Hi, next project: a small foldable camera quadcopter for first-time pilots. They want to fly in the living room or a calm, dry garden, watch live video on a phone, then put the thing in a jacket pocket. Plan on 100,000 a year. We're a components maker with our own lines and toolroom, so parts made specially for it are fine. Returns come back to our own bench, so a dead motor has to be changeable with a screwdriver and no soldering.

Folded, with the propellers still on, it should be no more than 140 x 105 x 60 mm. Open, no more than 250 mm wide over the turning propellers. Keep it under 120 g ready to fly, with thrust of at least 1.4 times its weight at nominal battery voltage, and a hover time of 0.08 hours, so just short of five minutes. Beginners land badly: 5 N upward on a single landing point mustn't damage it. It opens and folds by hand, stays open in flight, and should give way in a sideways knock. It should hold its own height, and people should be able to see it from below at dusk.

A few things are fixed. Use the 720p camera module we already buy: 8.5 mm square holder, M7 lens, 24-way flat cable. It should look ahead and somewhat down. Control is by our 2.4 GHz handset or a phone. The battery must come out by hand and charge on our existing USB lead, which is made for one 3.7 V lithium cell and has a five-way blade connector at 2 mm pitch.

## Design

## What the limits ask of each rotor

At the 120 g limit the craft weighs 0.12 × 9.81 = 1.18 N. Thrust of 1.4 times that is 1.65 N, or 0.41 N a rotor. The other governing load is 5 N upward on one landing point. Everything runs from one 3.7 V cell, so currents are high and leads must be short and thick.

## Getting four rotors into a pocket

The rotors stand 150 mm apart across and 114 mm along. With 76 mm propellers the open width is 150 + 76 = 226 mm. Fixed arms would leave the rotor axes alone 150 mm apart, so all four arms fold about upright hinges. The front pair swings back by 138° into a narrow waist; the rear pair swings forward by 108° and lies outside it.

| Choice | Alternative | Why it loses |
|---|---|---|
| Front arm with an elbow | Straight arm | Folded, it passes 9.9 mm from the rear pod's axis, but needs 3.8 + 6.75 = 10.55 mm |
| 76 mm propeller | 55 mm | Ideal hover power rises to 76/55 = 1.38 times |
| 76 mm propeller | 100 mm, filling the width limit | At equal thrust, torque rises to about 1.36 × 100/76 = 1.8 N mm, far over the motor's rating of 1.3 N mm |
| Battery slides in at the tail | Hatch in the belly | It takes the floor that carries the video board and its vents |
| Fixed camera, 25° down | Tilting camera | It adds a pivot and a moving flat cable for a view nobody asked to change |

With the elbow, the folded front beam clears the rear pod by about 1.8 mm. The user folds the front arms first, with the rear blades turned aside to let them pass; once folded, all blades lie fore and aft.

## Four motors on one cell

Each propeller sits directly on an 8.5 × 23 mm coreless motor. Full throttle is estimated at 19,400 rpm and 0.44 N a rotor. Thrust follows speed squared, so 14,800 rpm gives 0.44 × (14.8/19.4)² = 0.256 N, enough to hover 104 g. My mass estimate is 109 g: 105 g for the drawn pieces, and about 4 g for wires and the parts on the boards.

Hovering 104 g takes 1.3 N mm, exactly the motor's rating, at about 1.7 A. Copper heat is 1.7² × 0.45 Ω = 1.3 W. At 109 g the torque is 1.3 × 109/104 = 1.36 N mm, 5 % over the rating, and at 120 g it would be about 1.5 N mm, so the craft must get lighter or its motors stronger. Propeller wash enters four slots above each motor, passes down a 0.4 mm gap round the can and leaves through slots in the pod's flanks.

The total hover current is 7.3 A at 104 g, so 7.3 × 109/104 = 7.7 A at 109 g, and the 600 mAh cell gives 0.6/7.7 = 0.078 h. On a full cell the motors could draw up to the driver limit of 3.3 A each: 13.2 A in all, about 13.8 A with the electronics. The cell allows 15 A, but two 7 A blades on each pole carry only 14 A. So the firmware holds full throttle to the motor voltage that a 3.7 V cell gives, at which each motor draws 2.8 A: 4 × 2.8 + 0.6 = 11.8 A.

## Hinges that hold, then let go

Each arm turns on a hollow post of the lower shell, 5.9 mm across at its top, with 0.2 mm of play. Rings above and below the knuckle, and a curtain wall over it, help carry bending. Full thrust makes 0.44 × 45.8 = 20 N mm at a front hinge.

A tongue hanging from the canopy presses into one notch of the knuckle's rim when open and another when folded. It is 1.3 mm thick and widens from 2.2 to 7.6 mm toward its root, which evens out the strain. It stays bent by 0.25 mm in the notch, so a new arm has no loose swing, and by 0.65 mm on the rim. I estimate 70 N mm to release it, or 70/45.8 = 1.5 N at a front rotor. Motor reaction about the hinge is at most 2.6 N mm.

## Landing on the motor pods

The pods reach the floor and serve as feet. The lowest part of the belly stays 3.7 mm above it. A 5 N landing puts 5 × 45.8 = 229 N mm of bending on a front hinge and 5 × 24.7 = 124 N mm of twist in its neck. An open wire channel is weak in twist, so crossed ribs brace that neck. The straight rear arm sees 5 × 40.7 = 204 N mm of bending and needs no such ribs.

## A narrow body, filled in layers

The video board lies in the belly over 64 vent holes. The battery slides in above it, and the flight board lies over the battery. The battery case ends on a stop in the shell, which keeps a hard push off the connector; two finger latches hold it. A pressure sensor under open foam gives height. Each arm has a lamp board shining down through a clear lens.

## Materials and processes

At 100,000 a year, dedicated moulds suit every plastic piece.

| Pieces | Material | Process | What it asks of the shape |
|---|---|---|---|
| Lower shell, canopy | ABS | Injection moulding | Walls of about 1.1 mm, draft; arm slots open at the seam, so the shell needs no slides |
| Four arms, four covers | ABS | Injection moulding | Split at 25.2 mm height to open the wire channel; slides in the arm moulds |
| Nose band, lens face, power button | ABS | Injection moulding | Drafted pockets and bosses |
| Camera ring | ABS | Injection moulding, then plating | Short bores and a coned outside |
| Light lenses | PC | Injection moulding | Flange trapped in the arm |
| Propellers, two of each hand | PA6 | Injection moulding | Trailing edge of 0.2 mm that still fills |
| Battery tray and lid | ABS | Injection moulding, ultrasonic welding | Flat joint with locating lips |
| Flight, video and lamp boards | FR4 | Etching and placement | Outlines that clear bosses and rails |
| Tapes, pads | Foam | Die cutting | Flat shapes |

Motors, cell, camera, window, aerial, connectors, switch and screws are bought.

## Wires, assembly and a dead motor

Two motor wires and two lamp wires leave each arm. Forks pinch them before and after the hinge, and they bow freely between. Motor, lamp and video plugs differ in size, so none fits another's socket.

Arms, nose and battery are built separately. The video board, aerial, nose and arms go into the lower shell, followed by the flight board and plugs. The canopy closes it with ten screws from below; battery and propellers go on last.

To change a motor, pull the battery and propeller, remove the canopy, unplug the motor and the lamp, lift off the arm and undo its one cover screw. Spare motors need their plugs crimped on beforehand; then nothing is soldered.

## Check against the brief

Four changes are still missing from the model that follows: one each for hover time, sideways knocks and the radios, all in this table, and one for cutting off the motors, below it. All hold up its release.

| Target | Verdict |
|---|---|
| Folded 140 × 105 × 60 mm, propellers on | Met: about 126 × 92 × 50 mm |
| Open width 250 mm | Met: 226 mm |
| Mass under 120 g | To be tested: 109 g estimated, about 115 g with a cell of 0.81 Ah |
| Thrust 1.4 times weight | To be tested: 4 × 0.44/1.18 = 1.5 at 120 g |
| Hover for 0.08 h | Missed on paper, and to be tested: 0.078 h even by emptying the cell; 0.062 h with a fifth kept back. A larger cell and its longer case bring the craft to about 115 g, where hover takes 7.3 × 115/104 = 8.1 A, so the cell needs 0.08 × 8.1/0.8 = 0.81 Ah. But at 115 g the motors run 11 % over their rating, the rear pair 16 %. How much mass the shells can lose, or which stronger motor fits the pods, has to be worked out before the cell, its case and its bay are sized |
| 5 N on one foot | To be tested on front and rear arms |
| Folds by hand, stays open | To be tested: release estimated at 70 N mm; again after months in the notch, since the bent tongue creeps |
| Gives way in a sideways knock | Missed for a push straight in from the side, which drives the arms onto their open stops; front arms yield only to a knock from ahead, rear arms to one from behind. The stops must move beyond the open position, so that the notch alone holds the arm; how far the blades allow has to be worked out, and the shell's slots and the wires' slack must grow with it |
| Holds height; visible at dusk | To be tested |
| Beginners in a living room | Not shown: the pods have seats for propeller guards, but no guard is in the model. Whether the box needs them, within the 120 g, is for the buyer to say |
| Given camera, looking ahead and down | Met: fixed at 25° down, its 8.5 mm holder in an 8.7 mm pocket |
| Handset or phone control, live video | To be tested: both radios are planned for, but only their aerials are drawn, so they must first be placed on the boards |
| Battery out by hand, existing charging lead | By hand, met: two latches. Lead not shown to fit: the socket has its five ways at 2 mm, but the order of its poles and thermistor has to come from the buyer |
| Motor change without soldering | Met: eleven screws, with spare motors that have their plugs on |
| 100,000 a year | Planned for with moulded parts; tooling and assembly time not costed |

These weak spots stay open; the motors' overload must go with the change for hover time:

- A 1 m fall onto one foot can still break an arm; the buyer must be asked whether 5 N is enough.
- The motors hover over their rating and could overheat. They reach it at 104/4 = 26 g a rotor, but at 109 g each of the rear pair lifts 0.53 × 109/2 = 29 g. Can temperature must be measured before moulds are cut.
- The battery connector lies in the cell's case, where it could overheat. The hold on full throttle leaves it 14 − 11.8 = 2.2 A in reserve, at the cost of a full cell's extra thrust; the driver limit stays at 3.3 A, since a motor held there counts as blocked and stops all four. Its heat at 11.8 A must be measured in the closed case; if that is too much for the cell, the motors' current needs larger blades of its own, beside the five ways that the existing lead needs.
- Hinge play lets a front rotor move by about 0.2/10.6 × 45.8 = 0.9 mm; if that upsets flight or picture, the posts need a closer fit.
- The centre of mass is estimated 3 mm behind the rotors' middle, so the rear pair carries 60/114 = 53 % of the weight; the new battery bay must bring it forward.
- Firmware stops the motors, and could fail with them turning. So the power button, which a finger reaches from above the blades, works a latch of its own on the flight board: a press cuts the controller's supply, resistors then hold the motor drivers off, and they stay off after it is let go, until the next press. Only pulling the battery isolates the motors, with a hand between turning blades if a driver itself fails closed. So the latch must also open a switch in the drivers' common supply, which the flight board doesn't have yet.

design.py (build123d, millimetres) builds the pieces and their assembly, and ends with product, the parts list, where each made piece names the folder of its shop programs. Its other words: bodies: what moves as one, the first standing still; joins: how the copies of a body hold; joints: a tree, each at 0 in the pose drawn; after: joints that move first; holds_by: the pair that keeps a setting, or hand, or load; stops: copies that meet at the end of a range; followers: pushed along until they touch; cables: drawn only; order: each copy with the way it comes from, and how far; show: about six seconds of the product at work; comes_out: pulls right out; limbs: a latch, tab or flap that bends as part of its piece; yearly: how many are made in a year; spec: the ratings, loads, sizes and flows of such a product; drives: what moves each axis; balances: it walks, flies, swims or balances. Part 1 of 2:

FILE: design.py
import functools
import math

from build123d import *


# The nose points to -y and the craft's left side is +x.
ROTOR_X, ROTOR_Y = 75, 57
HINGE_X, FRONT_HINGE_Y, REAR_HINGE_Y = 36.4, -32.3, 44
FRONT_SWEEP = 47  # of the front arm beyond its elbow
FRONT_FOLD, REAR_FOLD = 138, 108
WALL, RIB = 1.1, 1.0

# Shells. A plan is the left half of an outline at the seam: x, y, corner radius, and the lean of the wall that follows.
SEAM, LIP, SEAM_DIP_Y, SEAM_DIP = 28.7, 31, -47, 0.096
SHOULDER_X, WAIST_X, TAIL_Y, REAR_Y = 45, 18.6, 48.5, 53
FRONT_PLAN = [(10.6, -74, 0, 0.38), (22.5, -47.7, 13, 0.17), (SHOULDER_X, -41.7, 3.5, 0.03), (SHOULDER_X, -24.8, 3.5, 0.03)]
WAIST_PLAN = [(WAIST_X, -20.5, 2.2, 0.03), (18.2, 6, 4, 0.03), (15.6, 22.4, 13, 0.03)]
REAR_PLAN = [(SHOULDER_X, 40.7, 3.5, 0.03), (SHOULDER_X, REAR_Y, 3.5, 0.03), (31.5, REAR_Y, 6, 0.03), (25, TAIL_Y, 6, 0.03)]  # its rear edge, hollowed for two fingers
BELLY, BELLY_HALF, KEEL_SLOPE, CHINE_R = 8.9, 11.2, 1.15, 2.2
FRONT_UNDER, REAR_UNDER = (9.8, 0.17), (13.4, 0.082)  # the shoulders' undersides: height on the centre line, slope
TAIL_RISE_Y, TAIL_RISE, TAIL_R = 34, 0.24, 4
BLEND_X, BLEND_R = 17.5, 20  # where the front shoulders run into the belly
NOSE_LINE = [(-74.5, 39.5), (-64.7, 26.9), (-57.6, 16.2), (-52.4, 11.6), (-46.5, 9.5), (-38, 8.5)]  # y, z
CHIN_STEP = 0.55  # the shell falls back by this beside the nose band's chin
FLARE, BEVEL, DECK_R = 0.39, 0.84, 2.5  # slopes of the canopy's edge below and above its lip, and the round over them
ROOF = [(-78, 30.5, 0.145), (-55, 38.6, 0.145), (-36, 38.6, 0.145), (14, 35.2, 0.06), (56, 35.2, 0.06)]  # y, height on the centre line, slope
HUMP_BASE, HOOD_BACK = 26, [(8.5, -67), (13, -63.6)]  # the canopy is hollow from the back of its hood on
HUMP = [(-75, 10.3, 33.0, 2.3), (-67, 13.6, 38.9, 2.4), (-58, 16.0, 44.4, 2.6), (-48, 17.3, 47.7, 2.8), (-37, 17.7, 49.2, 2.9), (-25, 17.7, 49.5, 2.9), (-12, 17.5, 48.7, 2.8),
        (1, 17.0, 46.9, 2.7), (14, 16.3, 44.4, 2.7), (26, 16.0, 41.3, 2.7), (37, 15.5, 37.6, 2.7), (47, 14.5, 32.6, 2.8)]  # y, half width, crown, fullness
SPINE = [(19, -78, 0), (19, -68, 2), (12.2, -63.5, 6), (12.4, -44, 40), (8, 20, 0), (5, 48, 0)]  # the raised back, in plan
FOREHEAD = [(3.5, -68, 2), (6.5, -57, 3), (4.5, -36, 3)]  # the raised panel, in plan
SPINE_STEP, FOREHEAD_STEP = 0.3, 0.65
GILL_AT, GILL = (9.2, -53), (1.1, 4)  # the small dark recess beside the panel
GATE_PAD = (7, 1.2)  # a flat on the rear lip that takes the gate

# Openings and fittings of the shells.
NOTCH = [(13.5, -76), (13.5, -59.5), (12.7, -56), (11.9, -52), (11.3, -46.8), (8.6, -39.6), (6.4, -37)]  # for the nose band, in plan 10 below the seam
SLOT_FLOOR, SLOT_TOP = 19.9, 30.7
SHELL_SCREWS, SHELL_SEATS, HINGE_SEAT = [(14.7, -50.5), (17, -25.2), (21.7, 35)], (28.5, 27.5, 24.3), 23.5
WELL_D, BOSS_D, BOSS_WEB, BOSS_RIM, SPIGOT_D = 3.5, 5.9, 1.2, 1.5, 3.5
SCREW, SMALL_SCREW = (1.7, 6, 3.2, 1.4), (1.4, 6, 2.7, 1.15)  # thread, length, head diameter and height
PILOT, SMALL_PILOT = 1.4, 1.1  # for thread-forming screws
VENT_D, VENT_PITCH, VENT_Y, VENT_ROWS = 1.3, 2.5, 3.5, (10, 10, 9, 8)
FAIRING_Y, FAIRING_END, FAIRING_HALF, FAIRING_BOTTOM = -31.5, -15.5, 5.2, 3.7
FAIRING_DOME, FAIRING_BLEND = 11.5, 1.3
STRAP_Y, STRAP_LENGTH, STRAP_HALF = -11.5, 8.5, 7
AERIAL_D, AERIAL_Y, AERIAL_LENGTH = 3.8, -21, 30.5
TAB_Y, TAB_THICK, TAB_X, TAB_Z, TAB_HIGH = -55.2, 1.2, 15.4, 23.2, 3  # the nose band's tabs
TAB_RIB_X, TAB_CRUSH, TAB_LEAD = 14.8, 0.1, 0.6  # the crush rib in each tab's groove: its place, how far it stands into the tab, and its lead-in

# Hinges
POST_D, POST_PLAY, EYE_OUT, EYE_TOP, HINGE_PLAY = 5.9, 0.2, 4.1, 30.8, 0.15  # the knuckle's eye rises over the wires, and has the post's taper
CURTAIN_R, CURTAINS = 6.5, [(-30, 142), (-105, 150)]  # start and sweep, in front and behind
RIM_R, RIM_Z, RIM_HIGH, DETENT_DEPTH, DETENT_PRELOAD, DETENT_FLANK = 7.25, 21.6, 1.7, 0.4, 0.25, 45
FRONT_DETENT, REAR_DETENT = 250, 180  # where the tongues stand round the left hinges
TONGUE_NOSE, TONGUE_TIP, TONGUE_WIDE, TONGUE_THICK, TONGUE_BLEND, TONGUE_ROOT, TONGUE_TURN = 1.1, 2.2, 7.6, 1.3, 0.35, 31.6, 4.8
WIRE_SLOT, WIRE_GATE = (50, 112), 77  # angles from the neck: where the wires rise through the cover, and where this slot is open to the side
FORKS, FORK_Z, FORK_SLOT = [(17, -33), (21.7, 39.8)], 29.4, 1.5  # they pinch each arm's wires in the lower shell

# Camera, in its own frame: z along the lens, 0 at the lens face.
CAMERA_AT, CAMERA_DOWN = (0, -64.3, 21), 25
HOOD_R, FACE_R, MOUTH_R, EYE_R, EYE_DEPTH, RING_SLOPE = 14.5, 9.8, 6.45, 4.1, 2.1, 0.56
SEAT_DEPTH, RING_LEDGE, WINDOW_D, WINDOW_THICK, LENS_SCREW_X, LENS_SCREW_DEPTH = 3.3, 2.25, 9.5, 0.7, 7.3, 8
LENS_BOSS_D, WINDOW_DEPTH = 2.85, 2.4
BARREL_D, HOLDER, HOLDER_DEPTH, HOLDER_LENGTH = 8, 8.5, 8, 4.8  # M7 lens in its square holder

# Arms, in their own frame: the motor on the z axis, x outward along the beam.
ARM_BOTTOM, ARM_CHINE, ARM_SPLIT, ARM_TOP, ARM_HALF = 20.2, 22.2, 25.2, 27.8, 3.8
ARM_LEVELS = [(ARM_BOTTOM, -0.85), (ARM_CHINE, -0.04), (ARM_SPLIT, 0)]  # height, and how far the side stands out
COVER_LEVELS = [(ARM_SPLIT, 0), (ARM_TOP, -1.3)]
KNUCKLE_R, NECK = 6.4, 11.5
HAUNCH = [(-13, ARM_HALF, ARM_BOTTOM), (-10.8, 3.8, 19.8), (-8.6, 3.9, 18.8), (-6.8, 4.2, 17.2), (-5.4, 4.6, 15), (-4.2, 4.9, 11.5)]  # x, half width, underside
POD_R, SLEEVE_R, POD_TOP, COLLAR_R, COLLAR_TOP = 6.05, 6.75, 28.3, 5.6, 30.5
FOOT_R, FOOT_TOP, FOOT_EDGE = 4.9, 6.6, 2.6
SLEEVE_HALF, SLEEVE = 7.05, [(2, 3.4), (7, 4.2), (12, 5.0), (15.4, 5.95), (18.4, 7.0), (22, 8.6), (26, 10.5)]  # height, reach along the arm: the arches of the pod's sleeve
FLUTE_WIDE, FLUTE_R, FLUTE_TOP, POD_VENT_Z = 1.8, 5.45, 13.3, 5.2  # the slots in the pod's flanks lay the motor's can bare
AIR_GAP, CAP_VENT_R, CAP_VENT_ANGLE = 0.4, 3.2, 60  # air passes from four slots in the cap down the can
LUG_WIDE, LUG_R, LUG_Z, LUG_HIGH, LUG_RECESS = 4.2, 7.7, 23, 1.7, (3.4, 1.3, 5.85)  # the seat of a propeller guard
LIGHT_X, LIGHT_LENGTH, LIGHT_WIDE, LIGHT_BOTTOM, BEZEL_BOTTOM = -20.2, 16.4, 3.6, 17.7, 19.5
ARM_SCREW_X, ARM_SCREW_SEAT = -8.5, 20.4
CHANNEL_FLOOR, CHANNEL_ROOF, COVER_SECTOR = 21.6, 26.7, 50
NECK_BRACE, BRACE_TOP = [(5, 4.7), (14.6, -3.2)], 24.8  # crossed ribs in the front arm's neck, from its hinge: they take the twist of a landing
GRIP_X, GRIP_Z = -30.7, 24.6  # a fork pinches the wires before the hinge
LAMP_BOARD, LAMP_PINS, LAMP_WIRES = (18.4, 4.4, 0.8), (-14, -20.5), (-24.8, -26.3)
LIGHT_FLANGE, WIRE_HOLE = 1.0, 0.7
MOTOR_WIRE_D, WIRE_D, LAMP_WIRE_D, CELL_WIRE_D, COAX_D = 0.8, 0.6, 0.4, 1.8, 0.8  # 26, 30, 32 and 20 AWG

# Coreless motor 8.5 x 23: its can ends just above the floor of the pod's slots
MOTOR_D, MOTOR_LENGTH, MOTOR_TOP, SHAFT_D, SHAFT_OUT, MOTOR_NOSE = 8.5, 23, 29.3, 1.0, 5, 3
CRUSH = 0.1  # how far each rib of its seat stands into it

# Propeller: radius, leading and trailing edge (y, z), thickness.
HUB_R, HUB_BOTTOM, HUB_TOP, HUB_BORE = 2.8, 30.9, 40.1, 0.97  # the bore, for a 1 mm shaft
BLADE = [(1.4, 1.9, 37.1, -1.9, 34.2, 2.8), (4, 2.6, 37.1, -2.4, 34.3, 1.45), (7.5, 3.4, 37.1, -3.0, 34.4, 1.05), (13.6, 4.4, 36.9, -3.8, 34.6, 0.85), (19.7, 4.8, 36.7, -4.1, 34.8, 0.8),
         (25.8, 4.5, 36.6, -3.9, 35.1, 0.8), (31.9, 3.6, 36.5, -3.3, 35.4, 0.8), (36, 2.7, 36.4, -2.6, 35.6, 0.75), (38, 1.9, 36.3, -1.9, 35.8, 0.75)]
AEROFOIL = [(0, 0), (0.02, 0.55), (0.1, 0.9), (0.3, 1), (0.6, 0.97), (0.85, 0.62), (1, 0)]  # share of the chord, share of the thickness
BLADE_EDGE, CAMBER = 0.2, 0.04  # the trailing edge's land, and the camber as a share of the chord
BLADES_CLEAR = -25  # the rear blades' angle while a front arm swings past
PROP_ANGLES = {"front left": 44, "front right": -43, "rear left": -46, "rear right": -60}

# Battery
CELL, CELL_Y, CELL_PAD = (25, 42, 7.5), 6.5, (20, 30, 0.5)
CASE_HALF, CASE_FRONT, CASE_REAR, CASE_BOTTOM, CASE_RIM, CASE_WALL, LID, CASE_LEAD = 14, -6, 52.5, 15.7, 25.5, 1.0, 1.1, 0.7
LATCH_X, LATCH_THICK, LATCH_ROOT, LATCH_Z, BARB, LATCH_STOP, LATCH_TURN = 15.9, 2, 34.5, 19.5, 0.7, 0.75, 4
PAD_END, PAD_RIB, PAD_PITCH = 55, 0.6, 1.8  # the latches' ribbed finger pads
RAIL_X, GUIDES_Y, BAY_PLAY = 11.4, (0, 15), 0.15  # the ribs of its bay
SOCKET, POLE_PITCH, POLE, POLE_GAP = (12, 5.5, 4.6), 2, (0.6, 3.9, 2.6), 0.4  # blade connector, five ways at 2 mm; its housings stay apart
PLUG_LONG, LEG_D, LEG_HOLE, LEG_ROWS = 4, 0.8, 1.0, (3, 1)

# Boards
BOARD_Z, BOARD_THICK, BOARD_HALF = 27, 0.8, 14.4
MOUTH_FRONT, MOUTH_REAR, MOUTH_SET = -26, 35, 0.5  # the sockets' mouths, and how far they stand in from the board's edge
BOARD_SCREWS, BOARD_HOLE = [(12.9, -9.5), (17.4, 28.8)], 2.1
# Wire-to-board connectors, each of a size that fits no other: socket, plug, how deep it goes in, pitch.
MOTOR_LINK = ((8, 7.6, 2), (5.8, 7, 1.4), 5, 2)  # Molex Pico-Lock 2.0, two ways
LAMP_LINK = ((3.8, 2.7, 1.75), (2.8, 2.8, 1.15), 1.8, 0.8)  # JST SUR, two ways
VIDEO_LINK = ((9.8, 6.2, 2), (7.6, 6, 1.4), 4, 1.5)  # Molex Pico-Lock 1.5, four ways
MOTOR_SOCKET_X, LAMP_SOCKET_X, LAMP_SOCKET_SET, WAY_PITCH = 5.2, (9.3, 13.2), 0.4, VIDEO_LINK[3]
SWITCH_Y, SWITCH_HIGH, PLUNGER_D, BUTTON_D, BUTTON_TOP, BUTTON_FLANGE_Z, BUTTON_FLANGE_R = 16, 9.5, 3.5, 6.4, 44.9, 39.4, 4.3
BUTTON_HOLE, BUTTON_LIFT = 7.2, 0.7  # the cap's room in the canopy
BAROMETER_AT, RADIO_AERIAL_AT, SENSOR_FOAM, PAD_R = (-9.5, 9), (12.6, 17), (6, 6, 3), 0.5
VIDEO_BOARD, VIDEO_FRONT, VIDEO_PINS, TAPE, TAPE_Y = (20.6, 52, 0.8), -21, [(8.1, 28.8), (-8.1, 28.8)], (13, 4, 1.2), (0.3, 29)
VIDEO_MODULE_Y, VIDEO_WIRES_Y, VIDEO_PIN_HOLE = 15, -9.5, 1.7
COAX_CLIPS_Y = (4, 12)  # nibs on the right rail pinch the aerial's lead against the board's edge

UP = (Align.CENTER, Align.CENTER, Align.MIN)
DOWN = (Align.CENTER, Align.CENTER, Align.MAX)
CAMERA = Location(CAMERA_AT, (90 + CAMERA_DOWN, 0, 0))
REAR_SWEEP = math.degrees(math.atan2(ROTOR_Y - REAR_HINGE_Y, ROTOR_X - HINGE_X))
NECK_TAPER = math.degrees(math.asin((KNUCKLE_R - ARM_HALF) / NECK))
HINGES = [(HINGE_X, FRONT_HINGE_Y), (HINGE_X, REAR_HINGE_Y)]
SCREW_SEATS = [(*at, seat) for at, seat in zip(SHELL_SCREWS + HINGES, (*SHELL_SEATS, HINGE_SEAT, HINGE_SEAT))]
POST_TOP = EYE_TOP + HINGE_PLAY
MOTOR_BOTTOM = MOTOR_TOP - MOTOR_LENGTH
BOARD_TOP = BOARD_Z + BOARD_THICK
VIDEO_Z = BELLY + WALL + TAPE[2]
POLE_Z = CASE_RIM - SOCKET[2] / 2
SOCKET_FACE = CASE_FRONT - 1.2
PLUG_FACE = SOCKET_FACE - POLE_GAP
BAY_ROOF = CASE_RIM + LID + BAY_PLAY
LAMP_TOP = CHANNEL_FLOOR + LIGHT_FLANGE + LAMP_BOARD[2]
AERIAL_Z = BELLY - AERIAL_D / 2 - 0.2


# Outlines and plain solids


def polar(radius, angle):
    return Vector(radius, 0).rotate(Axis.Z, angle)


def tan(degrees):
    return math.tan(math.radians(degrees))


def mirrored(points):
    """Points on the left side, and the same on the right."""
    return [(side * x, *rest) for x, *rest in points for side in (1, -1)]


def whole(half):
    """The left half of an outline, closed by its mirror image."""
    return [*half, *((-x, *rest) for x, *rest in half[::-1])]


def pair(shape):
    return [shape, shape.mirror(Plane.YZ)]


def rounded_edges(corners, height):
    """A closed outline through corners (point, radius); height gives z for each y."""
    lift, ends, edges = lambda p: Vector(p.X, p.Y, height(p.Y)), [], []
    for (before, _), (at, radius), (after, _) in zip(corners[-1:] + corners, corners, corners[1:] + corners[:1]):
        a, b = (before - at).normalized(), (after - at).normalized()
        half = math.radians(a.get_angle(b)) / 2
        leg = radius / math.tan(half)
        ends.append([lift(at + a * leg), lift(at + (a + b).normalized() * (radius / math.sin(half) - radius)), lift(at + b * leg)] if radius else [lift(at)])
    for here, there in zip(ends, ends[1:] + ends[:1]):
        if len(here) > 1:
            edges.append(Edge.make_three_point_arc(*here))
        edges.append(Edge.make_line(here[-1], there[0]))
    return edges


def outline(corners, grows, height, radius_grow=0.0):
    """The anticlockwise outline through corners (x, y and maybe a radius), each side moved out by its grow."""
    points, moved = [Vector(c[0], c[1]) for c in corners], []
    grows = grows if isinstance(grows, list) else [grows] * len(points)
    for k, at in enumerate(points):
        a, b = (at - points[k - 1]).normalized(), (points[(k + 1) % len(points)] - at).normalized()
        turn, radius = a.cross(b).Z, sum(corners[k][2:])
        moved.append((at + (a * grows[k] - b * grows[k - 1]) / turn, radius and max(radius + math.copysign(1, turn) * radius_grow, 0.3)))
    return Wire(rounded_edges(moved, height if callable(height) else lambda y: height))


def prism(corners, true_z, other_z, draft=0.0, grow=0.0):
    """An upright prism on an outline that holds at true_z; it narrows by the draft toward other_z."""
    far = grow - tan(draft) * abs(other_z - true_z)
    return Solid.make_loft([outline(corners, grow, true_z, grow), outline(corners, far, other_z, far)], ruled=True)


def block(x0, x1, y0, y1, true_z, other_z, draft=0.0, radius=0.0):
    return prism([(x0, y0, radius), (x1, y0, radius), (x1, y1, radius), (x0, y1, radius)], true_z, other_z, draft)


def peg(at, diameter, true_z, other_z, draft=0.0):
    """An upright pin whose diameter holds at true_z; it narrows by the draft toward other_z."""
    length, base = abs(other_z - true_z), Plane((at[0], at[1], true_z), z_dir=(0, 0, other_z - true_z))
    return Solid.make_cone(diameter / 2, diameter / 2 - tan(draft) * length, length, base) if draft else Solid.make_cylinder(diameter / 2, length, base)


def turned(points, start=0.0, sweep=360.0):
    """A solid of revolution about z from anticlockwise corners (r, z and maybe a radius)."""
    return Solid.revolve(Plane.XZ.rotated((0, 0, start)) * Face(outline(points, 0.0, 0)), sweep, Axis.Z)


def side_prism(points, x0=-70.0, x1=70.0):
    """A side view (y, z and maybe a radius), drawn across the craft."""
    return Solid.extrude(Plane.YZ.offset(x0) * Face(outline(points, 0.0, 0)), (x1 - x0, 0, 0))


# The skin


def leaning(plan):
    """A half plan with its mirror image: the corners, and the lean of each side."""
    leans = [c[3] for c in plan]
    return whole([c[:3] for c in plan]), leans + leans[-2::-1] + [0]


def seam_drop(y):
    return max(SEAM_DIP_Y - y, 0) * SEAM_DIP


def above_seam(lift=0.0):
    return side_prism([(-120, SEAM - seam_drop(-120) + lift), (SEAM_DIP_Y, SEAM + lift), (100, SEAM + lift), (100, 90), (-120, 90)], -90, 90)


@functools.cache
def before_nose(depth=0.0, step=0.0):
    """All that lies in front of the sloping nose and under the chin, to a depth behind their face; at the chin it goes a step deeper."""
    line = Edge.make_spline([Vector(0, y, z) for y, z in NOSE_LINE])
    points = [line.position_at(k / 10) + Vector(1, 0, 0).cross(line.tangent_at(k / 10)) * (depth + step * min(max(k - 5, 0) / 3, 1)) for k in range(11)]
    with BuildPart() as room:
        with BuildSketch(Plane.YZ):
            with BuildLine():
                edge = Spline(*[(p.Y, p.Z) for p in points])
                top, chin = edge @ 0, edge @ 1
                Polyline(chin, (chin.X + 6, chin.Y - 0.5), (chin.X + 6, -20), (-110, -20), (-110, 50), (top.X - 8, 50), top)
            make_face()
        extrude(amount=30, both=True)
    return room.part


def underside(section, inset):
    """What lies above a cross-section (x, z, radius) of the belly."""
    profile = whole([*section, (section[-1][0], 40, 0)])
    return Solid.extrude(Plane.XZ.offset(80) * Face(outline(profile, -inset, 0, -inset)), (0, 80 + REAR_Y + 0.2, 0))


def tub(plan, under, inset):
    """A leaning wall on a plan over an underside, rounded where they meet."""
    corners, leans = leaning(plan)
    low, high = BELLY - 2, SEAM + 3
    with BuildPart() as part:
        loft([Face(outline(corners, [lean * (z - SEAM) - inset * math.hypot(1, lean) for lean in leans], z, -inset)) for z in (low, high)], ruled=True)
        add(under, mode=Mode.INTERSECT)
        walls = [f for f in part.faces() if f.bounding_box().max.Z > high - 0.01 and f.bounding_box().size.Z > 1 and f.center().Y > plan[0][1] + 1.5]
        fillet([e for f in walls for e in f.edges() if e.bounding_box().max.Z < SEAM - 5], CHINE_R - inset)
    return part.part


@functools.cache
def hull(inset=0.0):
    """The lower shell's skin, or the face that lies so far inside it."""
    (front_z, front_slope), (rear_z, rear_slope) = FRONT_UNDER, REAR_UNDER
    knee = (rear_z - BELLY + KEEL_SLOPE * BELLY_HALF) / (KEEL_SLOPE - rear_slope)
    (nose_x, nose_y, _, cheek), root_y = FRONT_PLAN[0], WAIST_PLAN[0][1]
    shoulders = tub([(nose_x + cheek * seam_drop(nose_y), nose_y, 0, cheek), *FRONT_PLAN[1:], (WAIST_X - 9, root_y + 1.5, 3, 0.03)],
                    underside([(BELLY_HALF, BELLY + 0.75, 4), (BLEND_X, front_z + BLEND_X * front_slope, BLEND_R), (55, front_z + 55 * front_slope, 0)], inset), inset)
    tail = outline([(10, BELLY - 0.5), (10, 0), (60, 0), (60, BELLY + (60 - TAIL_RISE_Y) * TAIL_RISE), (TAIL_RISE_Y - 0.5 / TAIL_RISE, BELLY - 0.5)], inset, 0)
    with BuildPart() as belly:
        add(underside([(BELLY_HALF, BELLY, 5), (knee, rear_z + knee * rear_slope, 8), (55, rear_z + 55 * rear_slope, 0)], inset))
        extrude(Plane.YZ * Face(tail), amount=SHOULDER_X, both=True, mode=Mode.SUBTRACT)
        fillet([e for e in belly.edges(Select.LAST) if e.center().Y < REAR_Y and e.center().Y > TAIL_RISE_Y - 1], TAIL_R - inset)
    with BuildPart() as skin:
        add([tub([(11.6, -58, 0, 0.03), (WAIST_X, -38, 20, 0.03), *WAIST_PLAN[1:], *REAR_PLAN], belly.part, inset), shoulders])
        add(before_nose(inset, CHIN_STEP), mode=Mode.SUBTRACT)
    return skin.part


def arch(y, half, crown, fullness):
    """One section of the canopy's hump."""
    turns = [math.pi * k / 12 for k in range(13)]
    reach = [(abs(math.cos(t)) ** fullness + abs(math.sin(t)) ** fullness) ** (-1 / fullness) for t in turns]
    points = [Vector(half * r * math.cos(t), y, HUMP_BASE + (crown - HUMP_BASE) * r * math.sin(t)) for t, r in zip(turns, reach)]
    return Face(Wire([Edge.make_spline(points, parameters=list(range(13))), Edge.make_line(points[-1], points[0])]))


@functools.cache
def hump(inset=0.0):
    slopes = [(b[2] - a[2]) / (b[0] - a[0]) for a, b in zip(HUMP[:1] + HUMP, HUMP[1:] + HUMP[-1:])]
    with BuildPart() as part:
        loft([arch(y, half - inset, crown - inset * math.hypot(1, slope), fullness) for (y, half, crown, fullness), slope in zip(HUMP, slopes)])
    return part.part


@functools.cache
def deck(inset=0.0):
    """The canopy's flat shoulders, with their lip and bevel, or the room so far inside them."""
    corners, _ = leaning(FRONT_PLAN + WAIST_PLAN + REAR_PLAN)
    lip, top, low = FLARE * (LIP - SEAM), 39, SEAM - 4
    if inset:  # rings: how far each stands out from the plan, and its height
        rings = [(0.2 - inset, low), (-0.1 - inset, lambda y: LIP + 0.7 - seam_drop(y))]
    else:
        rings = [(FLARE * (low - SEAM), low - 3.7), (FLARE * (low - SEAM), lambda y: low - seam_drop(y)), (lip, lambda y: LIP - seam_drop(y))]
    rings.append((lip - BEVEL * (top - LIP) - inset * math.hypot(1, BEVEL), top))
    with BuildPart() as part:
        add(Solid.make_loft([outline(corners, grow, z, max(grow, -1.8)) for grow, z in rings], ruled=True))
        roof = [Face(Wire.make_polygon([(-50, y, z - 50 * slope - inset), (0, y, z - inset), (50, y, z - 50 * slope - inset), (50, y, 45), (-50, y, 45)])) for y, z, slope in ROOF]
        loft(roof, ruled=True, mode=Mode.SUBTRACT)
        if not inset:
            edges = [e for f in part.faces() if f.normal_at().Z > 0.9 for e in f.edges()]
            fillet([e for e in edges if sum(map(e.is_same, edges)) == 1], DECK_R)
    return part.part


# Lower shell and canopy


def nose_notch(grow=0.0):
    return prism(whole(NOTCH), SEAM + 12, BELLY - 2, 1, grow + 22 * tan(1))


def neck_edge(hinge, way, side, along):
    """A point on the tapering side of an arm's neck, the arm pointing this way from its hinge."""
    return Vector(hinge) + polar(KNUCKLE_R + 0.04, way + side * (90 - NECK_TAPER)) + polar(along, way - side * NECK_TAPER)


def slot_plans():
    """The room that the left arms sweep; its ends are their stops."""
    front, rear = HINGES
    folded = (Vector(front) + polar(arm_line(True)[1].sub(arm_line(True)[0]).length, FRONT_FOLD)).X - ARM_HALF - 0.1
    plans = [[neck_edge(front, 0, -1, 4.5), neck_edge(front, 0, -1, 12), (48, -19), (folded, -17.5), (folded, -24.5), (41.5, -27.3)],
             [neck_edge(rear, REAR_SWEEP, 1, 12), neck_edge(rear, REAR_SWEEP, 1, 5), (42.5, 42), neck_edge(rear, REAR_SWEEP - REAR_FOLD, -1, 4.4), (30.6, 28.5), (49, 38)]]
    return [[tuple(p)[:2] for p in plan] for plan in plans]


def arm_slots():
    return [s for plan in slot_plans() for s in pair(prism(plan, SLOT_FLOOR, SEAM + 1, -1, -2.3 * tan(1)))]


def tail_opening():
    """For the battery and its two latches."""
    reach = LATCH_X + LATCH_THICK + BAY_PLAY
    return [block(-CASE_HALF - BAY_PLAY - 0.05, CASE_HALF + BAY_PLAY + 0.05, TAIL_Y - 2.5, TAIL_Y + 4, CASE_BOTTOM - 0.25, SEAM + 1, -1), block(-reach, reach, TAIL_Y - 2.5, TAIL_Y + 4, LATCH_Z - 0.3, SEAM + 1, -1)]


def screw_wells(grow=0.0):
    return [peg((x, y), WELL_D + 2 * grow, seat + grow, BELLY - 1, -0.6) for x, y, seat in mirrored(SCREW_SEATS)]


def fork_slot(x, y, z, long=3):
    """Across a rib that stands along y: it takes two motor wires side by side at the height z, over the lamp wires."""
    half, floor, throat = FORK_SLOT / 2, z - 0.7, z + 0.45
    return side_prism([(y - half + 0.03, floor), (y + half - 0.03, floor), (y + half, throat), (y + half + 0.5, throat + 1.5), (y - half - 0.5, throat + 1.5), (y - half, throat)], x - long / 2, x + long / 2)


def fairing(inset=0.0, end=FAIRING_END):
    """The bulge under the belly that the aerial comes out of."""
    axis_z = BELLY + WALL + 0.2
    radius, dome = axis_z - FAIRING_BOTTOM - inset, FAIRING_DOME - inset
    with BuildPart() as part:
        with BuildSketch():
            with BuildLine():
                nose = EllipticalCenterArc((0, FAIRING_Y + FAIRING_DOME), radius, dome, start_angle=270, arc_size=90)
                Polyline(nose @ 1, (radius, end), (0, end), nose @ 0)
            make_face()
        revolve(axis=Axis.Y)
    squeeze = (FAIRING_HALF - inset) / radius
    return part.part.transform_geometry(Matrix([[squeeze, 0, 0, 0], [0, 1, 0, 0], [0, 0, 1, axis_z], [0, 0, 0, 1]]))


def fairing_blend():
    """The skirt by which the bulge runs out into the belly."""
    with BuildPart() as skirt:
        for grow, z in ((FAIRING_BLEND, BELLY + 0.1), (-0.7, BELLY - FAIRING_BLEND)):
            with BuildSketch(Plane.XY.offset(z)):
                with Locations((0, FAIRING_Y + FAIRING_DOME)):
                    Ellipse(FAIRING_HALF + grow, FAIRING_DOME + 1.2 * grow - 0.5)
        loft()
    return skirt.part


def strap(inset=0.0, longer=0.0):
    """The bridge that holds the aerial, or the room inside it."""
    bottom = AERIAL_Z - AERIAL_D / 2 - 0.05 - WALL
    profile = [(-STRAP_HALF, BELLY + 0.3), (-4.3, BELLY - 0.9, 2), (-2.2, bottom, 3.05), (2.2, bottom, 3.05), (4.3, BELLY - 0.9, 2), (STRAP_HALF, BELLY + 0.3)]
    if inset:
        profile = [(-3.9, BELLY + 2), (-1.45, bottom + inset, 1.95), (1.45, bottom + inset, 1.95), (3.9, BELLY + 2)]
    with BuildPart() as part:
        extrude(Plane.XZ.offset(-STRAP_Y + 2) * Face(outline(profile, 0.0, 0)), amount=STRAP_LENGTH + 4, dir=(0, 1, 0))
        add(block(-10, 10, STRAP_Y - longer, STRAP_Y + STRAP_LENGTH + longer, bottom, BELLY + 3, -4), mode=Mode.INTERSECT)
    return part.part


def aerial_ways():
    """The rooms inside the fairing and the strap, which open into the shell."""
    return [fairing(WALL, STRAP_Y - 1.5) & block(-10, 10, FAIRING_Y - 2, STRAP_Y - 2.3, 0, BELLY + 2, -4), strap(WALL, 0.05)]


def vent_places():
    return [(side * k * VENT_PITCH, VENT_Y + row * VENT_PITCH) for k, rows in enumerate(VENT_ROWS) for side in ((1, -1) if k else (1,)) for row in range(rows)]


def tab_grip():
    """A pointed rib presses the nose band's left tab back on a flat pad, so that the camera has no play."""
    tip, back, low, top = TAB_Y + TAB_CRUSH, TAB_Y + TAB_THICK, TAB_Z - 0.5, TAB_Z + TAB_HIGH - 0.2
    vee = lambda y, z: outline([(TAB_RIB_X - 0.5, y - 0.5), (TAB_RIB_X + 0.5, y - 0.5), (TAB_RIB_X, y)], 0.0, z)
    rib = Solid.make_loft([vee(tip, low), vee(tip, top - TAB_LEAD), vee(tip - 0.3, top)], ruled=True)
    return [rib, side_prism([(back, low), (back + 0.4, low), (back + 0.4, top), (back + 0.2, top), (back, top - TAB_LEAD)], NOTCH[2][0] + 0.2, TAB_X - 0.2)]


def shell_fittings():
    """What stands inside the lower shell's left half."""
    with BuildPart() as part:
        add([peg(at, BOSS_D, seat + BOSS_WEB + BOSS_RIM, BELLY, -0.5) for at, seat in zip(SHELL_SCREWS, SHELL_SEATS)])
        for (x, y), (_, boss_y) in zip(FORKS, SHELL_SCREWS[1:]):  # each wire fork, tied to the boss beside it
            add(block(x - WALL / 2, x + WALL / 2, y - 2.1, y + 2.1, FORK_Z + 1.5, BELLY, -0.5) - fork_slot(x, y, FORK_Z))
            add(block(x - WALL / 2 + 0.02, x + WALL / 2 - 0.02, *sorted((y, boss_y)), ARM_SPLIT, BELLY, -0.5))
        add([peg(at, 3.8, BOARD_Z, BELLY, -0.5) for at in BOARD_SCREWS])
        for hinge in HINGES:  # post and thrust ring
            add(peg(hinge, POST_D, POST_TOP, BELLY, -0.5))
            add(peg(hinge, 10.6, ARM_BOTTOM - HINGE_PLAY, BELLY, -1) - peg(hinge, 8.7, ARM_BOTTOM, BELLY - 1, 1))
        (x, y), (rear_x, rear_y) = BOARD_SCREWS
        add(block(x, WAIST_X, y - WALL / 2, y + WALL / 2, BOARD_Z - 3, BELLY, -0.5))  # ribs of the board's bosses
        add(block(rear_x - WALL / 2, rear_x + WALL / 2, 18, rear_y, BOARD_Z - 3, BELLY, -0.5))
        side = CASE_HALF + BAY_PLAY  # the battery's bay: floor rail, stop, side rail from the mouth on, and guides
        add(block(RAIL_X, RAIL_X + WALL, y + 1, TAIL_Y, CASE_BOTTOM - 0.2, BELLY, -0.5))
        add(block(RAIL_X - 0.2, RAIL_X + 1.2, y + 1, CASE_FRONT, CASE_RIM - 1, BELLY, -0.5))
        add(block(side, side + WALL, rear_y - 1, TAIL_Y, LATCH_Z - 0.4, BELLY, -0.5))
        add(block(side + 0.3, rear_x - 1, rear_y - 1.3, rear_y + 1.3, LATCH_Z - 0.6, BELLY, -0.5))
        add([block(side, WAIST_X, y, y + WALL, CASE_RIM - 1, BELLY, -0.5) for y in GUIDES_Y])
        add(block(NOTCH[0][0] + 0.2, 19, TAB_Y - 0.1 - WALL, TAB_Y - 0.1, TAB_Z + TAB_HIGH, BELLY, -0.5))  # groove for the nose band's tab
        add(block(NOTCH[0][0] + 0.2, 19, TAB_Y - 0.5, TAB_Y + 2.6, TAB_Z - 0.1, BELLY, -0.5))
        add(block(NOTCH[2][0] - 0.2, TAB_X, TAB_Y + TAB_THICK + 0.15, TAB_Y + 3, TAB_Z + TAB_HIGH - 0.2, BELLY, -0.5))  # takes a knock on the nose into the screw's boss
        add(tab_grip())
        add(block(29.5, 31.3, 31, 38.3, ARM_TOP - 1, BELLY, -0.5))  # the folded rear arm's stop
    return part.part


@functools.cache
def make_lower_shell():
    fittings = shell_fittings()
    with BuildPart() as room:
        add(hull(WALL))
        add(pair(fittings), mode=Mode.SUBTRACT)
        add([block(-RAIL_X - 0.5, -VIDEO_BOARD[0] / 2 - COAX_D + 0.1, y - 1, y + 1, VIDEO_Z + 1.4, BELLY, -0.5) for y in COAX_CLIPS_Y], mode=Mode.SUBTRACT)
        add([peg(at, 1.5, VIDEO_Z + 1.4, BELLY, -1) for at in VIDEO_PINS], mode=Mode.SUBTRACT)
    with BuildPart() as shell:
        add(hull())
        add(above_seam(), mode=Mode.SUBTRACT)
        add([(fairing() + fairing_blend()) & block(-10, 10, FAIRING_Y - 2, FAIRING_END - 0.5, 0, BELLY + 0.5, -2), strap()])
        add(room.part, mode=Mode.SUBTRACT)
        add(pair(fittings & block(0, 60, -70, 60, SEAM - 1, 40)))  # what rises above the seam
        add([nose_notch(), *arm_slots(), *tail_opening(), *aerial_ways(), *screw_wells()], mode=Mode.SUBTRACT)
        add([peg((x, y), SPIGOT_D + 0.25, seat + BOSS_WEB, seat + 8, -0.6) for x, y, seat in mirrored(SCREW_SEATS)], mode=Mode.SUBTRACT)
        with Locations(*mirrored(SCREW_SEATS)):
            Cylinder(SCREW[0] / 2 + 0.15, BOSS_WEB, align=UP, mode=Mode.SUBTRACT)
        add([peg(at, PILOT, BOARD_Z, BOARD_Z - 10.5, 0.5) for at in mirrored(BOARD_SCREWS)], mode=Mode.SUBTRACT)
        with Locations(*[(x, y, BELLY) for x, y in vent_places()]):
            Cylinder(VENT_D / 2, 2 * WALL + 0.4, mode=Mode.SUBTRACT)
    return shell.part


def detent_tongue(front):
    """A leaf beside a left hinge, tapered for an even strain of 0.8% and blended into the roof; drawn unbent: the notch in the arm's rim holds its nose out by the preload."""
    face, flare, sections = RIM_R - DETENT_DEPTH - DETENT_PRELOAD, RIM_Z + RIM_HIGH + 0.3, []
    place, (_, crown, slope) = Location(HINGES[not front], FRONT_DETENT if front else REAR_DETENT), ROOF[1 if front else -1]
    for z, grow in ((RIM_Z - 0.3, -0.2), (RIM_Z, 0), (flare, 0), (TONGUE_ROOT, 0), (TONGUE_ROOT + 0.6, TONGUE_BLEND), (37, TONGUE_BLEND)):
        draft, bevel = tan(0.55) * (z - RIM_Z), (TONGUE_TIP - TONGUE_NOSE) / 2
        half = TONGUE_TIP / 2 + draft + max(grow, 0) + (TONGUE_WIDE - TONGUE_TIP) / 2 * min(max(z - flare, 0) / (TONGUE_ROOT - flare), 1)
        front_x = face - draft - grow
        side = [(front_x, half - bevel), (front_x + bevel * tan(DETENT_FLANK), half), (face + TONGUE_THICK + draft + max(grow, 0), half)]
        corners = [(place * Location((x, y))).position for x, y in [(x, -y) for x, y in side] + side[::-1]]
        under_roof = lambda p: crown - slope * p.X - WALL - 0.5 - TONGUE_ROOT if z >= TONGUE_ROOT else 0
        sections.append(Face(Wire.make_polygon([(p.X, p.Y, z + under_roof(p)) for p in corners])))
    with BuildPart() as tongue:
        loft(sections, ruled=True)
    return tongue.part


def curtain(hinge, start, sweep):
    """The wall over a knuckle, behind its slot: it hides the wires and bears the arm's lift."""
    low = ARM_TOP + HINGE_PLAY
    return turned([(CURTAIN_R, low), (CURTAIN_R + RIB, low), (CURTAIN_R + RIB + 0.1, 38), (CURTAIN_R - 0.1, 38)], start, sweep).moved(Location(hinge))


def canopy_fittings():
    """What hangs inside the canopy."""
    r, bore = SPIGOT_D / 2, PILOT / 2
    with BuildPart() as half:
        with Locations(*[(x, y, seat + BOSS_WEB) for x, y, seat in SCREW_SEATS]):  # spigots, cored up to the wall
            add(turned([(bore, 0), (r - 0.3, 0), (r, 0.4), (r + 0.2, 22), (bore - 0.2, 22)]))
        add([peg(at, 2 * EYE_OUT, POST_TOP, 38, -0.5) - peg(at, 2 * (EYE_OUT - RIB), EYE_TOP, 39, 0.5) for at in HINGES])  # thrust rings
        add([detent_tongue(True), detent_tongue(False), *(curtain(at, *arc) for at, arc in zip(HINGES, CURTAINS))])
        add(block(HINGE_X - 8, HINGE_X - 1, REAR_HINGE_Y - CURTAIN_R - WALL - 0.1, REAR_HINGE_Y - CURTAIN_R - 0.1, ARM_TOP + HINGE_PLAY, 38, -0.5))  # carries the rear curtain on to the slot's end
    with BuildPart() as part:
        add(pair(half.part))
        add(block(-CASE_HALF - 3, CASE_HALF + 3, TAIL_Y - 0.2 - WALL, TAIL_Y - 0.2, BAY_ROOF, 40, -0.5))  # closes the tail, and holds the battery down
        add(block(-RIB / 2, RIB / 2, MOUTH_REAR + MOUTH_SET + 0.5, TAIL_Y - 0.8, BAY_ROOF, 42, -0.5))  # leads its nose on under the flight board
        add(peg((0, SWITCH_Y), BUTTON_HOLE + 2 * RIB, BUTTON_FLANGE_Z + 1 + BUTTON_LIFT, 52, -1))
    return part.part


def hood_opening():
    """Round the top of the nose band."""
    cone = turned([(0, -9), (HOOD_R + 1.3, -9), (HOOD_R, -0.5), (HOOD_R, 5), (0, 5)], -30, 240).moved(CAMERA)
    return cone & block(-NOTCH[0][0] - 0.1, NOTCH[0][0] + 0.1, -80, -62, SEAM - 4, 45, 1)


@functools.cache
def make_canopy():
    fittings = canopy_fittings()
    with BuildPart() as room:
        add([deck(WALL), hump(WALL)])
        add(hump(WALL - SPINE_STEP) & prism(whole(SPINE), LIP - 1.5, 55, 3, -0.8) & block(-20, 20, -70, SWITCH_Y + 10, SEAM, 55, 3))
        add(prism(whole([*HOOD_BACK, (60, HOOD_BACK[-1][1]), (60, 60)]), 20, 60, 1), mode=Mode.INTERSECT)
        add(fittings, mode=Mode.SUBTRACT)
    with BuildPart() as canopy:
        add([deck(), hump()])
        add(hump(-SPINE_STEP) & prism(whole(SPINE), LIP - 1.5, 55, 3))
        add(hump(-FOREHEAD_STEP) & prism(whole(FOREHEAD), LIP + 5, 55, 3))
        add(block(HINGE_X - GATE_PAD[0] / 2, HINGE_X + GATE_PAD[0] / 2, REAR_Y, REAR_Y + FLARE * (LIP - SEAM) + 0.05, LIP + 0.1 - GATE_PAD[1], LIP + 0.1))
        add(above_seam(), mode=Mode.INTERSECT)
        add([before_nose(), hood_opening()], mode=Mode.SUBTRACT)
        add(room.part, mode=Mode.SUBTRACT)
        add([s for plan in slot_plans() for s in pair(prism(plan, SLOT_TOP, SEAM - 1, -1, 0.1))], mode=Mode.SUBTRACT)
        add(fittings & block(-60, 60, -70, 60, 15, SLOT_TOP + 0.1))
        for x, y in mirrored([GILL_AT]):
            add(block(x - GILL[0] / 2, x + GILL[0] / 2, y - GILL[1] / 2, y + GILL[1] / 2, 40, 50, -1, 0.5) - hump(0.15), mode=Mode.SUBTRACT)
        add(peg((0, SWITCH_Y), BUTTON_HOLE, BUTTON_FLANGE_Z, 50, 0.5), mode=Mode.SUBTRACT)
    return canopy.part


def make_power_button():
    """A cap that slips over the switch's plunger; its flange keeps it under the canopy."""
    plunger_top = BOARD_TOP + SWITCH_HIGH
    low, flange, bore = plunger_top - 2.5, BUTTON_FLANGE_Z, PLUNGER_D / 2 + 0.1
    with BuildPart() as button:
        with BuildSketch(Plane.XZ) as section:
            with BuildLine():
                Polyline((bore + 0.2, low), (2.9, low), (3, flange), (BUTTON_FLANGE_R, flange), (BUTTON_FLANGE_R, flange + 1), (BUTTON_D / 2, flange + 1), (BUTTON_D / 2 - 0.06, BUTTON_TOP),
                         (0, BUTTON_TOP), (0, BUTTON_TOP - 1.5), (1.25, BUTTON_TOP - 1.5), (1.35, plunger_top), (bore, plunger_top), (bore, low + 0.3), close=True)
            make_face()
            fillet(section.vertices().group_by(Axis.Y)[-1].sort_by(Axis.X)[-1], 0.7)
        revolve(axis=Axis.Z)
    return button.part


# The nose, in the camera's frame


def in_camera(shape):
    return shape.moved(CAMERA.inverse())


def ring_radius(depth):
    return FACE_R + 0.5 + RING_SLOPE * depth


def band_tab():
    """The left one, with the web that carries it."""
    slope, x = tan(CAMERA_DOWN), NOTCH[0][0] - 0.15
    web = [(TAB_Y + TAB_THICK, TAB_Z), (TAB_Y + TAB_THICK, TAB_Z + TAB_HIGH), (TAB_Y, TAB_Z + TAB_HIGH), (TAB_Y - 10, TAB_Z + TAB_HIGH - 10 * slope + 0.5), (TAB_Y - 8, TAB_Z - 9 * slope - 0.3)]
    with BuildPart() as tab:
        add(side_prism(web, x - 1.2, x))
        add(before_nose(0.7), mode=Mode.SUBTRACT)
        add(block(x - 1, TAB_X, TAB_Y, TAB_Y + TAB_THICK, TAB_Z, TAB_Z + TAB_HIGH))
    return tab.part


@functools.cache
def make_nose_band():
    floor, boss = SEAT_DEPTH + WALL, [(side * LENS_SCREW_X, 0) for side in (1, -1)]
    with BuildPart() as band:
        add(in_camera(before_nose(WALL + 0.15)) & Solid.make_box(40, 50, 30, Plane((-20, -30, -25))))
        add(turned([(0, -floor), (HOOD_R - 1.1, -floor), (HOOD_R + 0.1, 1), (0, 1)]))  # the cup that the ring lies in
        add(in_camera(before_nose(0.1)), mode=Mode.SUBTRACT)
        add(in_camera(nose_notch(-0.1)), mode=Mode.INTERSECT)
        with BuildSketch(Plane.XY.offset(2)):  # round under the hood
            Rectangle(50, 30, align=(Align.CENTER, Align.MIN))
            Circle(HOOD_R - 0.1, mode=Mode.SUBTRACT)
        extrude(amount=-8, mode=Mode.SUBTRACT)
        add(turned([(0, -SEAT_DEPTH), (ring_radius(SEAT_DEPTH) + 0.2, -SEAT_DEPTH), (HOOD_R - 0.7, 1), (0, 1)]), mode=Mode.SUBTRACT)
        add(peg((0, 0), 2 * FACE_R + 1.6, -SEAT_DEPTH, -7.5, -2) & in_camera(before_nose(0.9)))  # the seat stands proud at its lower side
        add(peg((0, 0), 2 * FACE_R - 0.6, -floor, -9, -2), mode=Mode.SUBTRACT)
        add(block(-HOLDER / 2 - 1.2, HOLDER / 2 + 1.2, -HOLDER / 2 - 1.2, HOLDER / 2 + 1.2, -HOLDER_DEPTH - 2.5, -SEAT_DEPTH - 0.5, -1, 1))
        add([peg(at, 5.2, -LENS_SCREW_DEPTH, -SEAT_DEPTH - 0.5, -1) for at in boss])
        add([in_camera(tab) for tab in pair(band_tab())])
        add(block(-HOLDER / 2 - 0.1, HOLDER / 2 + 0.1, -HOLDER / 2 - 0.1, HOLDER / 2 + 0.1, -HOLDER_DEPTH, -12, -0.7), mode=Mode.SUBTRACT)
        add(peg((0, 0), BARREL_D + 0.2, -SEAT_DEPTH, -HOLDER_DEPTH, -0.7), mode=Mode.SUBTRACT)
        add([peg(at, LENS_BOSS_D + 0.25, -LENS_SCREW_DEPTH + WALL, -SEAT_DEPTH + 0.1, -1) for at in boss] + [peg(at, SMALL_SCREW[0] + 0.2, -LENS_SCREW_DEPTH - 1, -SEAT_DEPTH) for at in boss], mode=Mode.SUBTRACT)
    return band.part

@functools.cache
def make_camera_ring():
    skirt, ledge = 7, RING_LEDGE
    with BuildPart() as ring:
        add(turned([(FACE_R + 0.1, -0.1), (FACE_R + 0.1, -ledge), (FACE_R - 0.85, -ledge), (FACE_R - 0.85, -SEAT_DEPTH), (FACE_R + 0.95, -SEAT_DEPTH), (ring_radius(skirt) - 1.3, -skirt),
                    (ring_radius(skirt), -skirt), (ring_radius(0.1), -0.1)]))
        add(peg((0, 0), 40, -SEAT_DEPTH, -10) - in_camera(before_nose(0.05)), mode=Mode.SUBTRACT)  # its skirt follows the nose band
    return ring.part


def make_lens_face():
    steps, ledge, glass = 4, RING_LEDGE, WINDOW_DEPTH
    tread, rise = (MOUTH_R - EYE_R) / steps, EYE_DEPTH / steps
    stair = [p for k in range(steps) for p in ((MOUTH_R - k * tread, -k * rise), (MOUTH_R - (k + 0.45) * tread, -(k + 1) * rise))]
    boss = [(side * LENS_SCREW_X, 0) for side in (1, -1)]
    with BuildPart() as face:
        with BuildSketch(Plane.XZ):
            with BuildLine():
                Polyline(*stair, (EYE_R, -EYE_DEPTH), (EYE_R, -glass), (WINDOW_D / 2 + 0.1, -glass), (WINDOW_D / 2 + 0.15, -glass - WINDOW_THICK), (5.8, -glass - WINDOW_THICK), (7, -WALL), (FACE_R - 1.1, -WALL),
                         (FACE_R - 1, -ledge), (FACE_R, -ledge), (FACE_R, -0.15), (FACE_R - 0.15, 0), close=True)
            make_face()
        revolve(axis=Axis.Z)
        add([peg(at, LENS_BOSS_D, -LENS_SCREW_DEPTH + WALL, -WALL + 0.1, -0.5) for at in boss])
        add([peg(at, SMALL_PILOT, -LENS_SCREW_DEPTH, -WALL - 0.2, 0.5) for at in boss], mode=Mode.SUBTRACT)
    return face.part


def make_window():
    with BuildPart() as window:
        with Locations((0, 0, -WINDOW_DEPTH)):
            Cylinder(WINDOW_D / 2, WINDOW_THICK, align=DOWN)
    return window.part


def make_camera_head():
    with BuildPart() as head:
        with Locations((0, 0, -HOLDER_DEPTH)):
            Box(HOLDER, HOLDER, HOLDER_LENGTH, align=DOWN)
            Cylinder(3.5, 2, align=UP)  # M7 lens thread
        front = -SEAT_DEPTH - 0.2
        add(turned([(0, front - 3), (BARREL_D / 2, front - 3), (BARREL_D / 2, front), (3.1, front), (1.7, front - 0.9), (0, front - 0.5)]))
    return head.part


# Arms


def arm_line(front):
    """The hinge and the elbow in a left arm's frame, and the way from the hinge outward."""
    if not front:
        return Vector(-math.hypot(ROTOR_X - HINGE_X, ROTOR_Y - REAR_HINGE_Y), 0), None, 0
    elbow = Vector(-(ROTOR_Y + FRONT_HINGE_Y) / math.sin(math.radians(FRONT_SWEEP)), 0)
    return Vector(HINGE_X - ROTOR_X, FRONT_HINGE_Y + ROTOR_Y).rotate(Axis.Z, FRONT_SWEEP), elbow, FRONT_SWEEP


def beam_outline(front, out, z, end=HAUNCH[0][0]):
    """The arm's plan from the knuckle to the haunch."""
    hinge, elbow, way = arm_line(front)
    sides, taper = [], math.radians(NECK_TAPER)
    for side in (-1, 1):
        touch = hinge + polar(KNUCKLE_R + out, way + side * (90 - NECK_TAPER))
        neck = touch + polar(((KNUCKLE_R + out) * math.cos(taper) - ARM_HALF - out) / math.sin(taper), way - side * NECK_TAPER)
        bend = [(elbow + polar((ARM_HALF + out) / math.cos(math.radians(way / 2)), way / 2 + side * 90), 3.5 + side * (1.5 + out))] if elbow else []
        sides.append([(touch, 0), (neck, 0), *bend, (Vector(end, side * (ARM_HALF + out)), 0)])
    edges = rounded_edges(sides[0] + sides[1][::-1], lambda y: z)
    knuckle = Edge.make_three_point_arc(edges[-1] @ 0, hinge + polar(KNUCKLE_R + out, way + 180) + Vector(0, 0, z), edges[-1] @ 1)
    return Face(Wire([*edges[:-1], knuckle]))


@functools.cache
def beam(front, cover):
    """The arm's skin below its split, or the cover's above it."""
    levels, sections = COVER_LEVELS if cover else ARM_LEVELS, []
    for x, half, under in HAUNCH:
        drop = 0 if cover else ARM_BOTTOM - under
        side = [(half + out * (1 + drop * (z < ARM_SPLIT) / 5), z - drop * (1 - 0.12 * (z - ARM_BOTTOM)) * (z < ARM_SPLIT)) for z, out in levels]
        sections.append(Face(Wire.make_polygon([(x, y, z) for y, z in side] + [(x, -y, z) for y, z in side[::-1]])))
    with BuildPart() as part:
        loft([beam_outline(front, out, z) for z, out in levels], ruled=True)
        loft(sections)
    return part.part


@functools.cache
def pod():
    arches = [Face(Wire(Edge.make_circle(1))).transform_geometry(Matrix([[reach, 0, 0, 0], [0, SLEEVE_HALF + 0.006 * z, 0, 0], [0, 0, 1, z], [0, 0, 0, 1]])) for z, reach in SLEEVE]
    with BuildPart() as part:
        loft(arches)
        add(turned([(0, 2.6), (FOOT_R + 0.1, 2.6), (SLEEVE_R - 0.28, FOOT_TOP - 0.2), (SLEEVE_R, ARM_SPLIT), (0, ARM_SPLIT)]), mode=Mode.INTERSECT)
        add(turned([(0, 0), (FOOT_R, 0, FOOT_EDGE), (POD_R - 0.1, FOOT_TOP), (POD_R + 0.2, ARM_SPLIT), (0, ARM_SPLIT)]))
    return part.part


def pod_shoulder(start, sweep):
    return turned([(0, ARM_SPLIT), (SLEEVE_R, ARM_SPLIT), (COLLAR_R + 0.1, POD_TOP), (0, POD_TOP)], start, sweep)


def slot_shape(length, wide, z, x=LIGHT_X):
    return Face(outline([(x - length / 2, -wide / 2, wide * 0.4), (x + length / 2, -wide / 2, wide * 0.4), (x + length / 2, wide / 2, wide * 0.4), (x - length / 2, wide / 2, wide * 0.4)], 0.0, z))


def detent_notches(front):
    """Where the tongue meets the rim, open and folded, as angles in the arm's frame."""
    first = FRONT_DETENT + FRONT_SWEEP if front else REAR_DETENT - REAR_SWEEP
    return sorted([first, first - FRONT_FOLD if front else first + REAR_FOLD])


def detent_notch():
    """A vee that takes the tongue's nose on its flanks; its top is sloped, so that the canopy goes on."""
    def vee(deeper, z):
        floor, spread = RIM_R - DETENT_DEPTH - 0.1 - deeper, 1 / tan(DETENT_FLANK)
        half = TONGUE_NOSE / 2 - 0.1 * spread
        return Wire.make_polygon([(floor, -half, z), (floor + 2, -half - 2 * spread, z), (floor + 2, half + 2 * spread, z), (floor, half, z)])

    return Solid.make_loft([vee(0, RIM_Z - 0.5), vee(0, RIM_Z + RIM_HIGH - 0.5), vee(0.25, RIM_Z + RIM_HIGH + 0.05)], ruled=True)


def pod_windows():
    """The slots in both flanks and the recess over the lug."""
    vents = [Solid.make_box(FLUTE_WIDE, 6, FLUTE_TOP - POD_VENT_Z, Plane((-FLUTE_WIDE / 2, y, POD_VENT_Z))) for y in (2.5, -8.5)]
    wide, high, radius = LUG_RECESS
    return [*vents, Solid.make_box(4, wide, high, Plane((4, -wide / 2, LUG_Z + LUG_HIGH))) - peg((0, 0), 2 * radius, LUG_Z, POD_TOP)]


def arm_screw_well(grow=0.0):
    return peg((ARM_SCREW_X, 0), SMALL_SCREW[2] + 0.15 + 2 * grow, ARM_SCREW_SEAT + grow, 12, -1)


def wire_grip(edge_z, root_z):
    return block(GRIP_X - RIB / 2, GRIP_X + RIB / 2, -5, 5, edge_z, root_z, -0.5)


def at_hinge(shape, front):
    """From a frame on the hinge, with x along the neck."""
    hinge, _, way = arm_line(front)
    return shape.moved(Location(hinge, way))


def both_sides(corners, start, end):
    """A sector of a ring, on either side of the neck."""
    return [turned(corners, first, end - start) for first in (start, -end)]


def post_radius(z):
    return POST_D / 2 + tan(0.5) * (POST_TOP - z)


def knuckle_bore(low, high, lead_in=0.0):
    r = [post_radius(z) + POST_PLAY / 2 for z in (low + lead_in, high)]
    mouth = [(r[0] + lead_in, low)] * bool(lead_in)
    return turned([(0, low), *mouth, (r[0], low + lead_in), (r[1], high), (0, high)])


def neck_braces():
    (x0, y0), (x1, y1) = NECK_BRACE
    length, angle = math.hypot(x1 - x0, y1 - y0), math.degrees(math.atan2(y1 - y0, x1 - x0))
    return [block(0, length, -WALL / 2, WALL / 2, BRACE_TOP, ARM_BOTTOM, -0.5).moved(Location((x0, side * y0), side * angle)) for side in (1, -1)]


def motor_room():
    """The bore with the motor's ledge and an air gap round its can, and the groove that its leads rise in."""
    r, groove, top = MOTOR_D / 2 + AIR_GAP, MOTOR_D / 2 + MOTOR_WIRE_D + 0.03, POD_TOP + 1
    with BuildPart() as room:
        add(turned([(0, 1.2), (3.7, 1.2, 1.2), (3.8, MOTOR_BOTTOM), (r - 0.05, MOTOR_BOTTOM), (r + 0.16, top), (0, top)]))
        add(turned([(0, MOTOR_BOTTOM - 3.3), (3.9, MOTOR_BOTTOM - 3.3), (groove, MOTOR_BOTTOM - 0.5), (groove + 0.21, top), (0, top)], 167, 26))
    return room.part
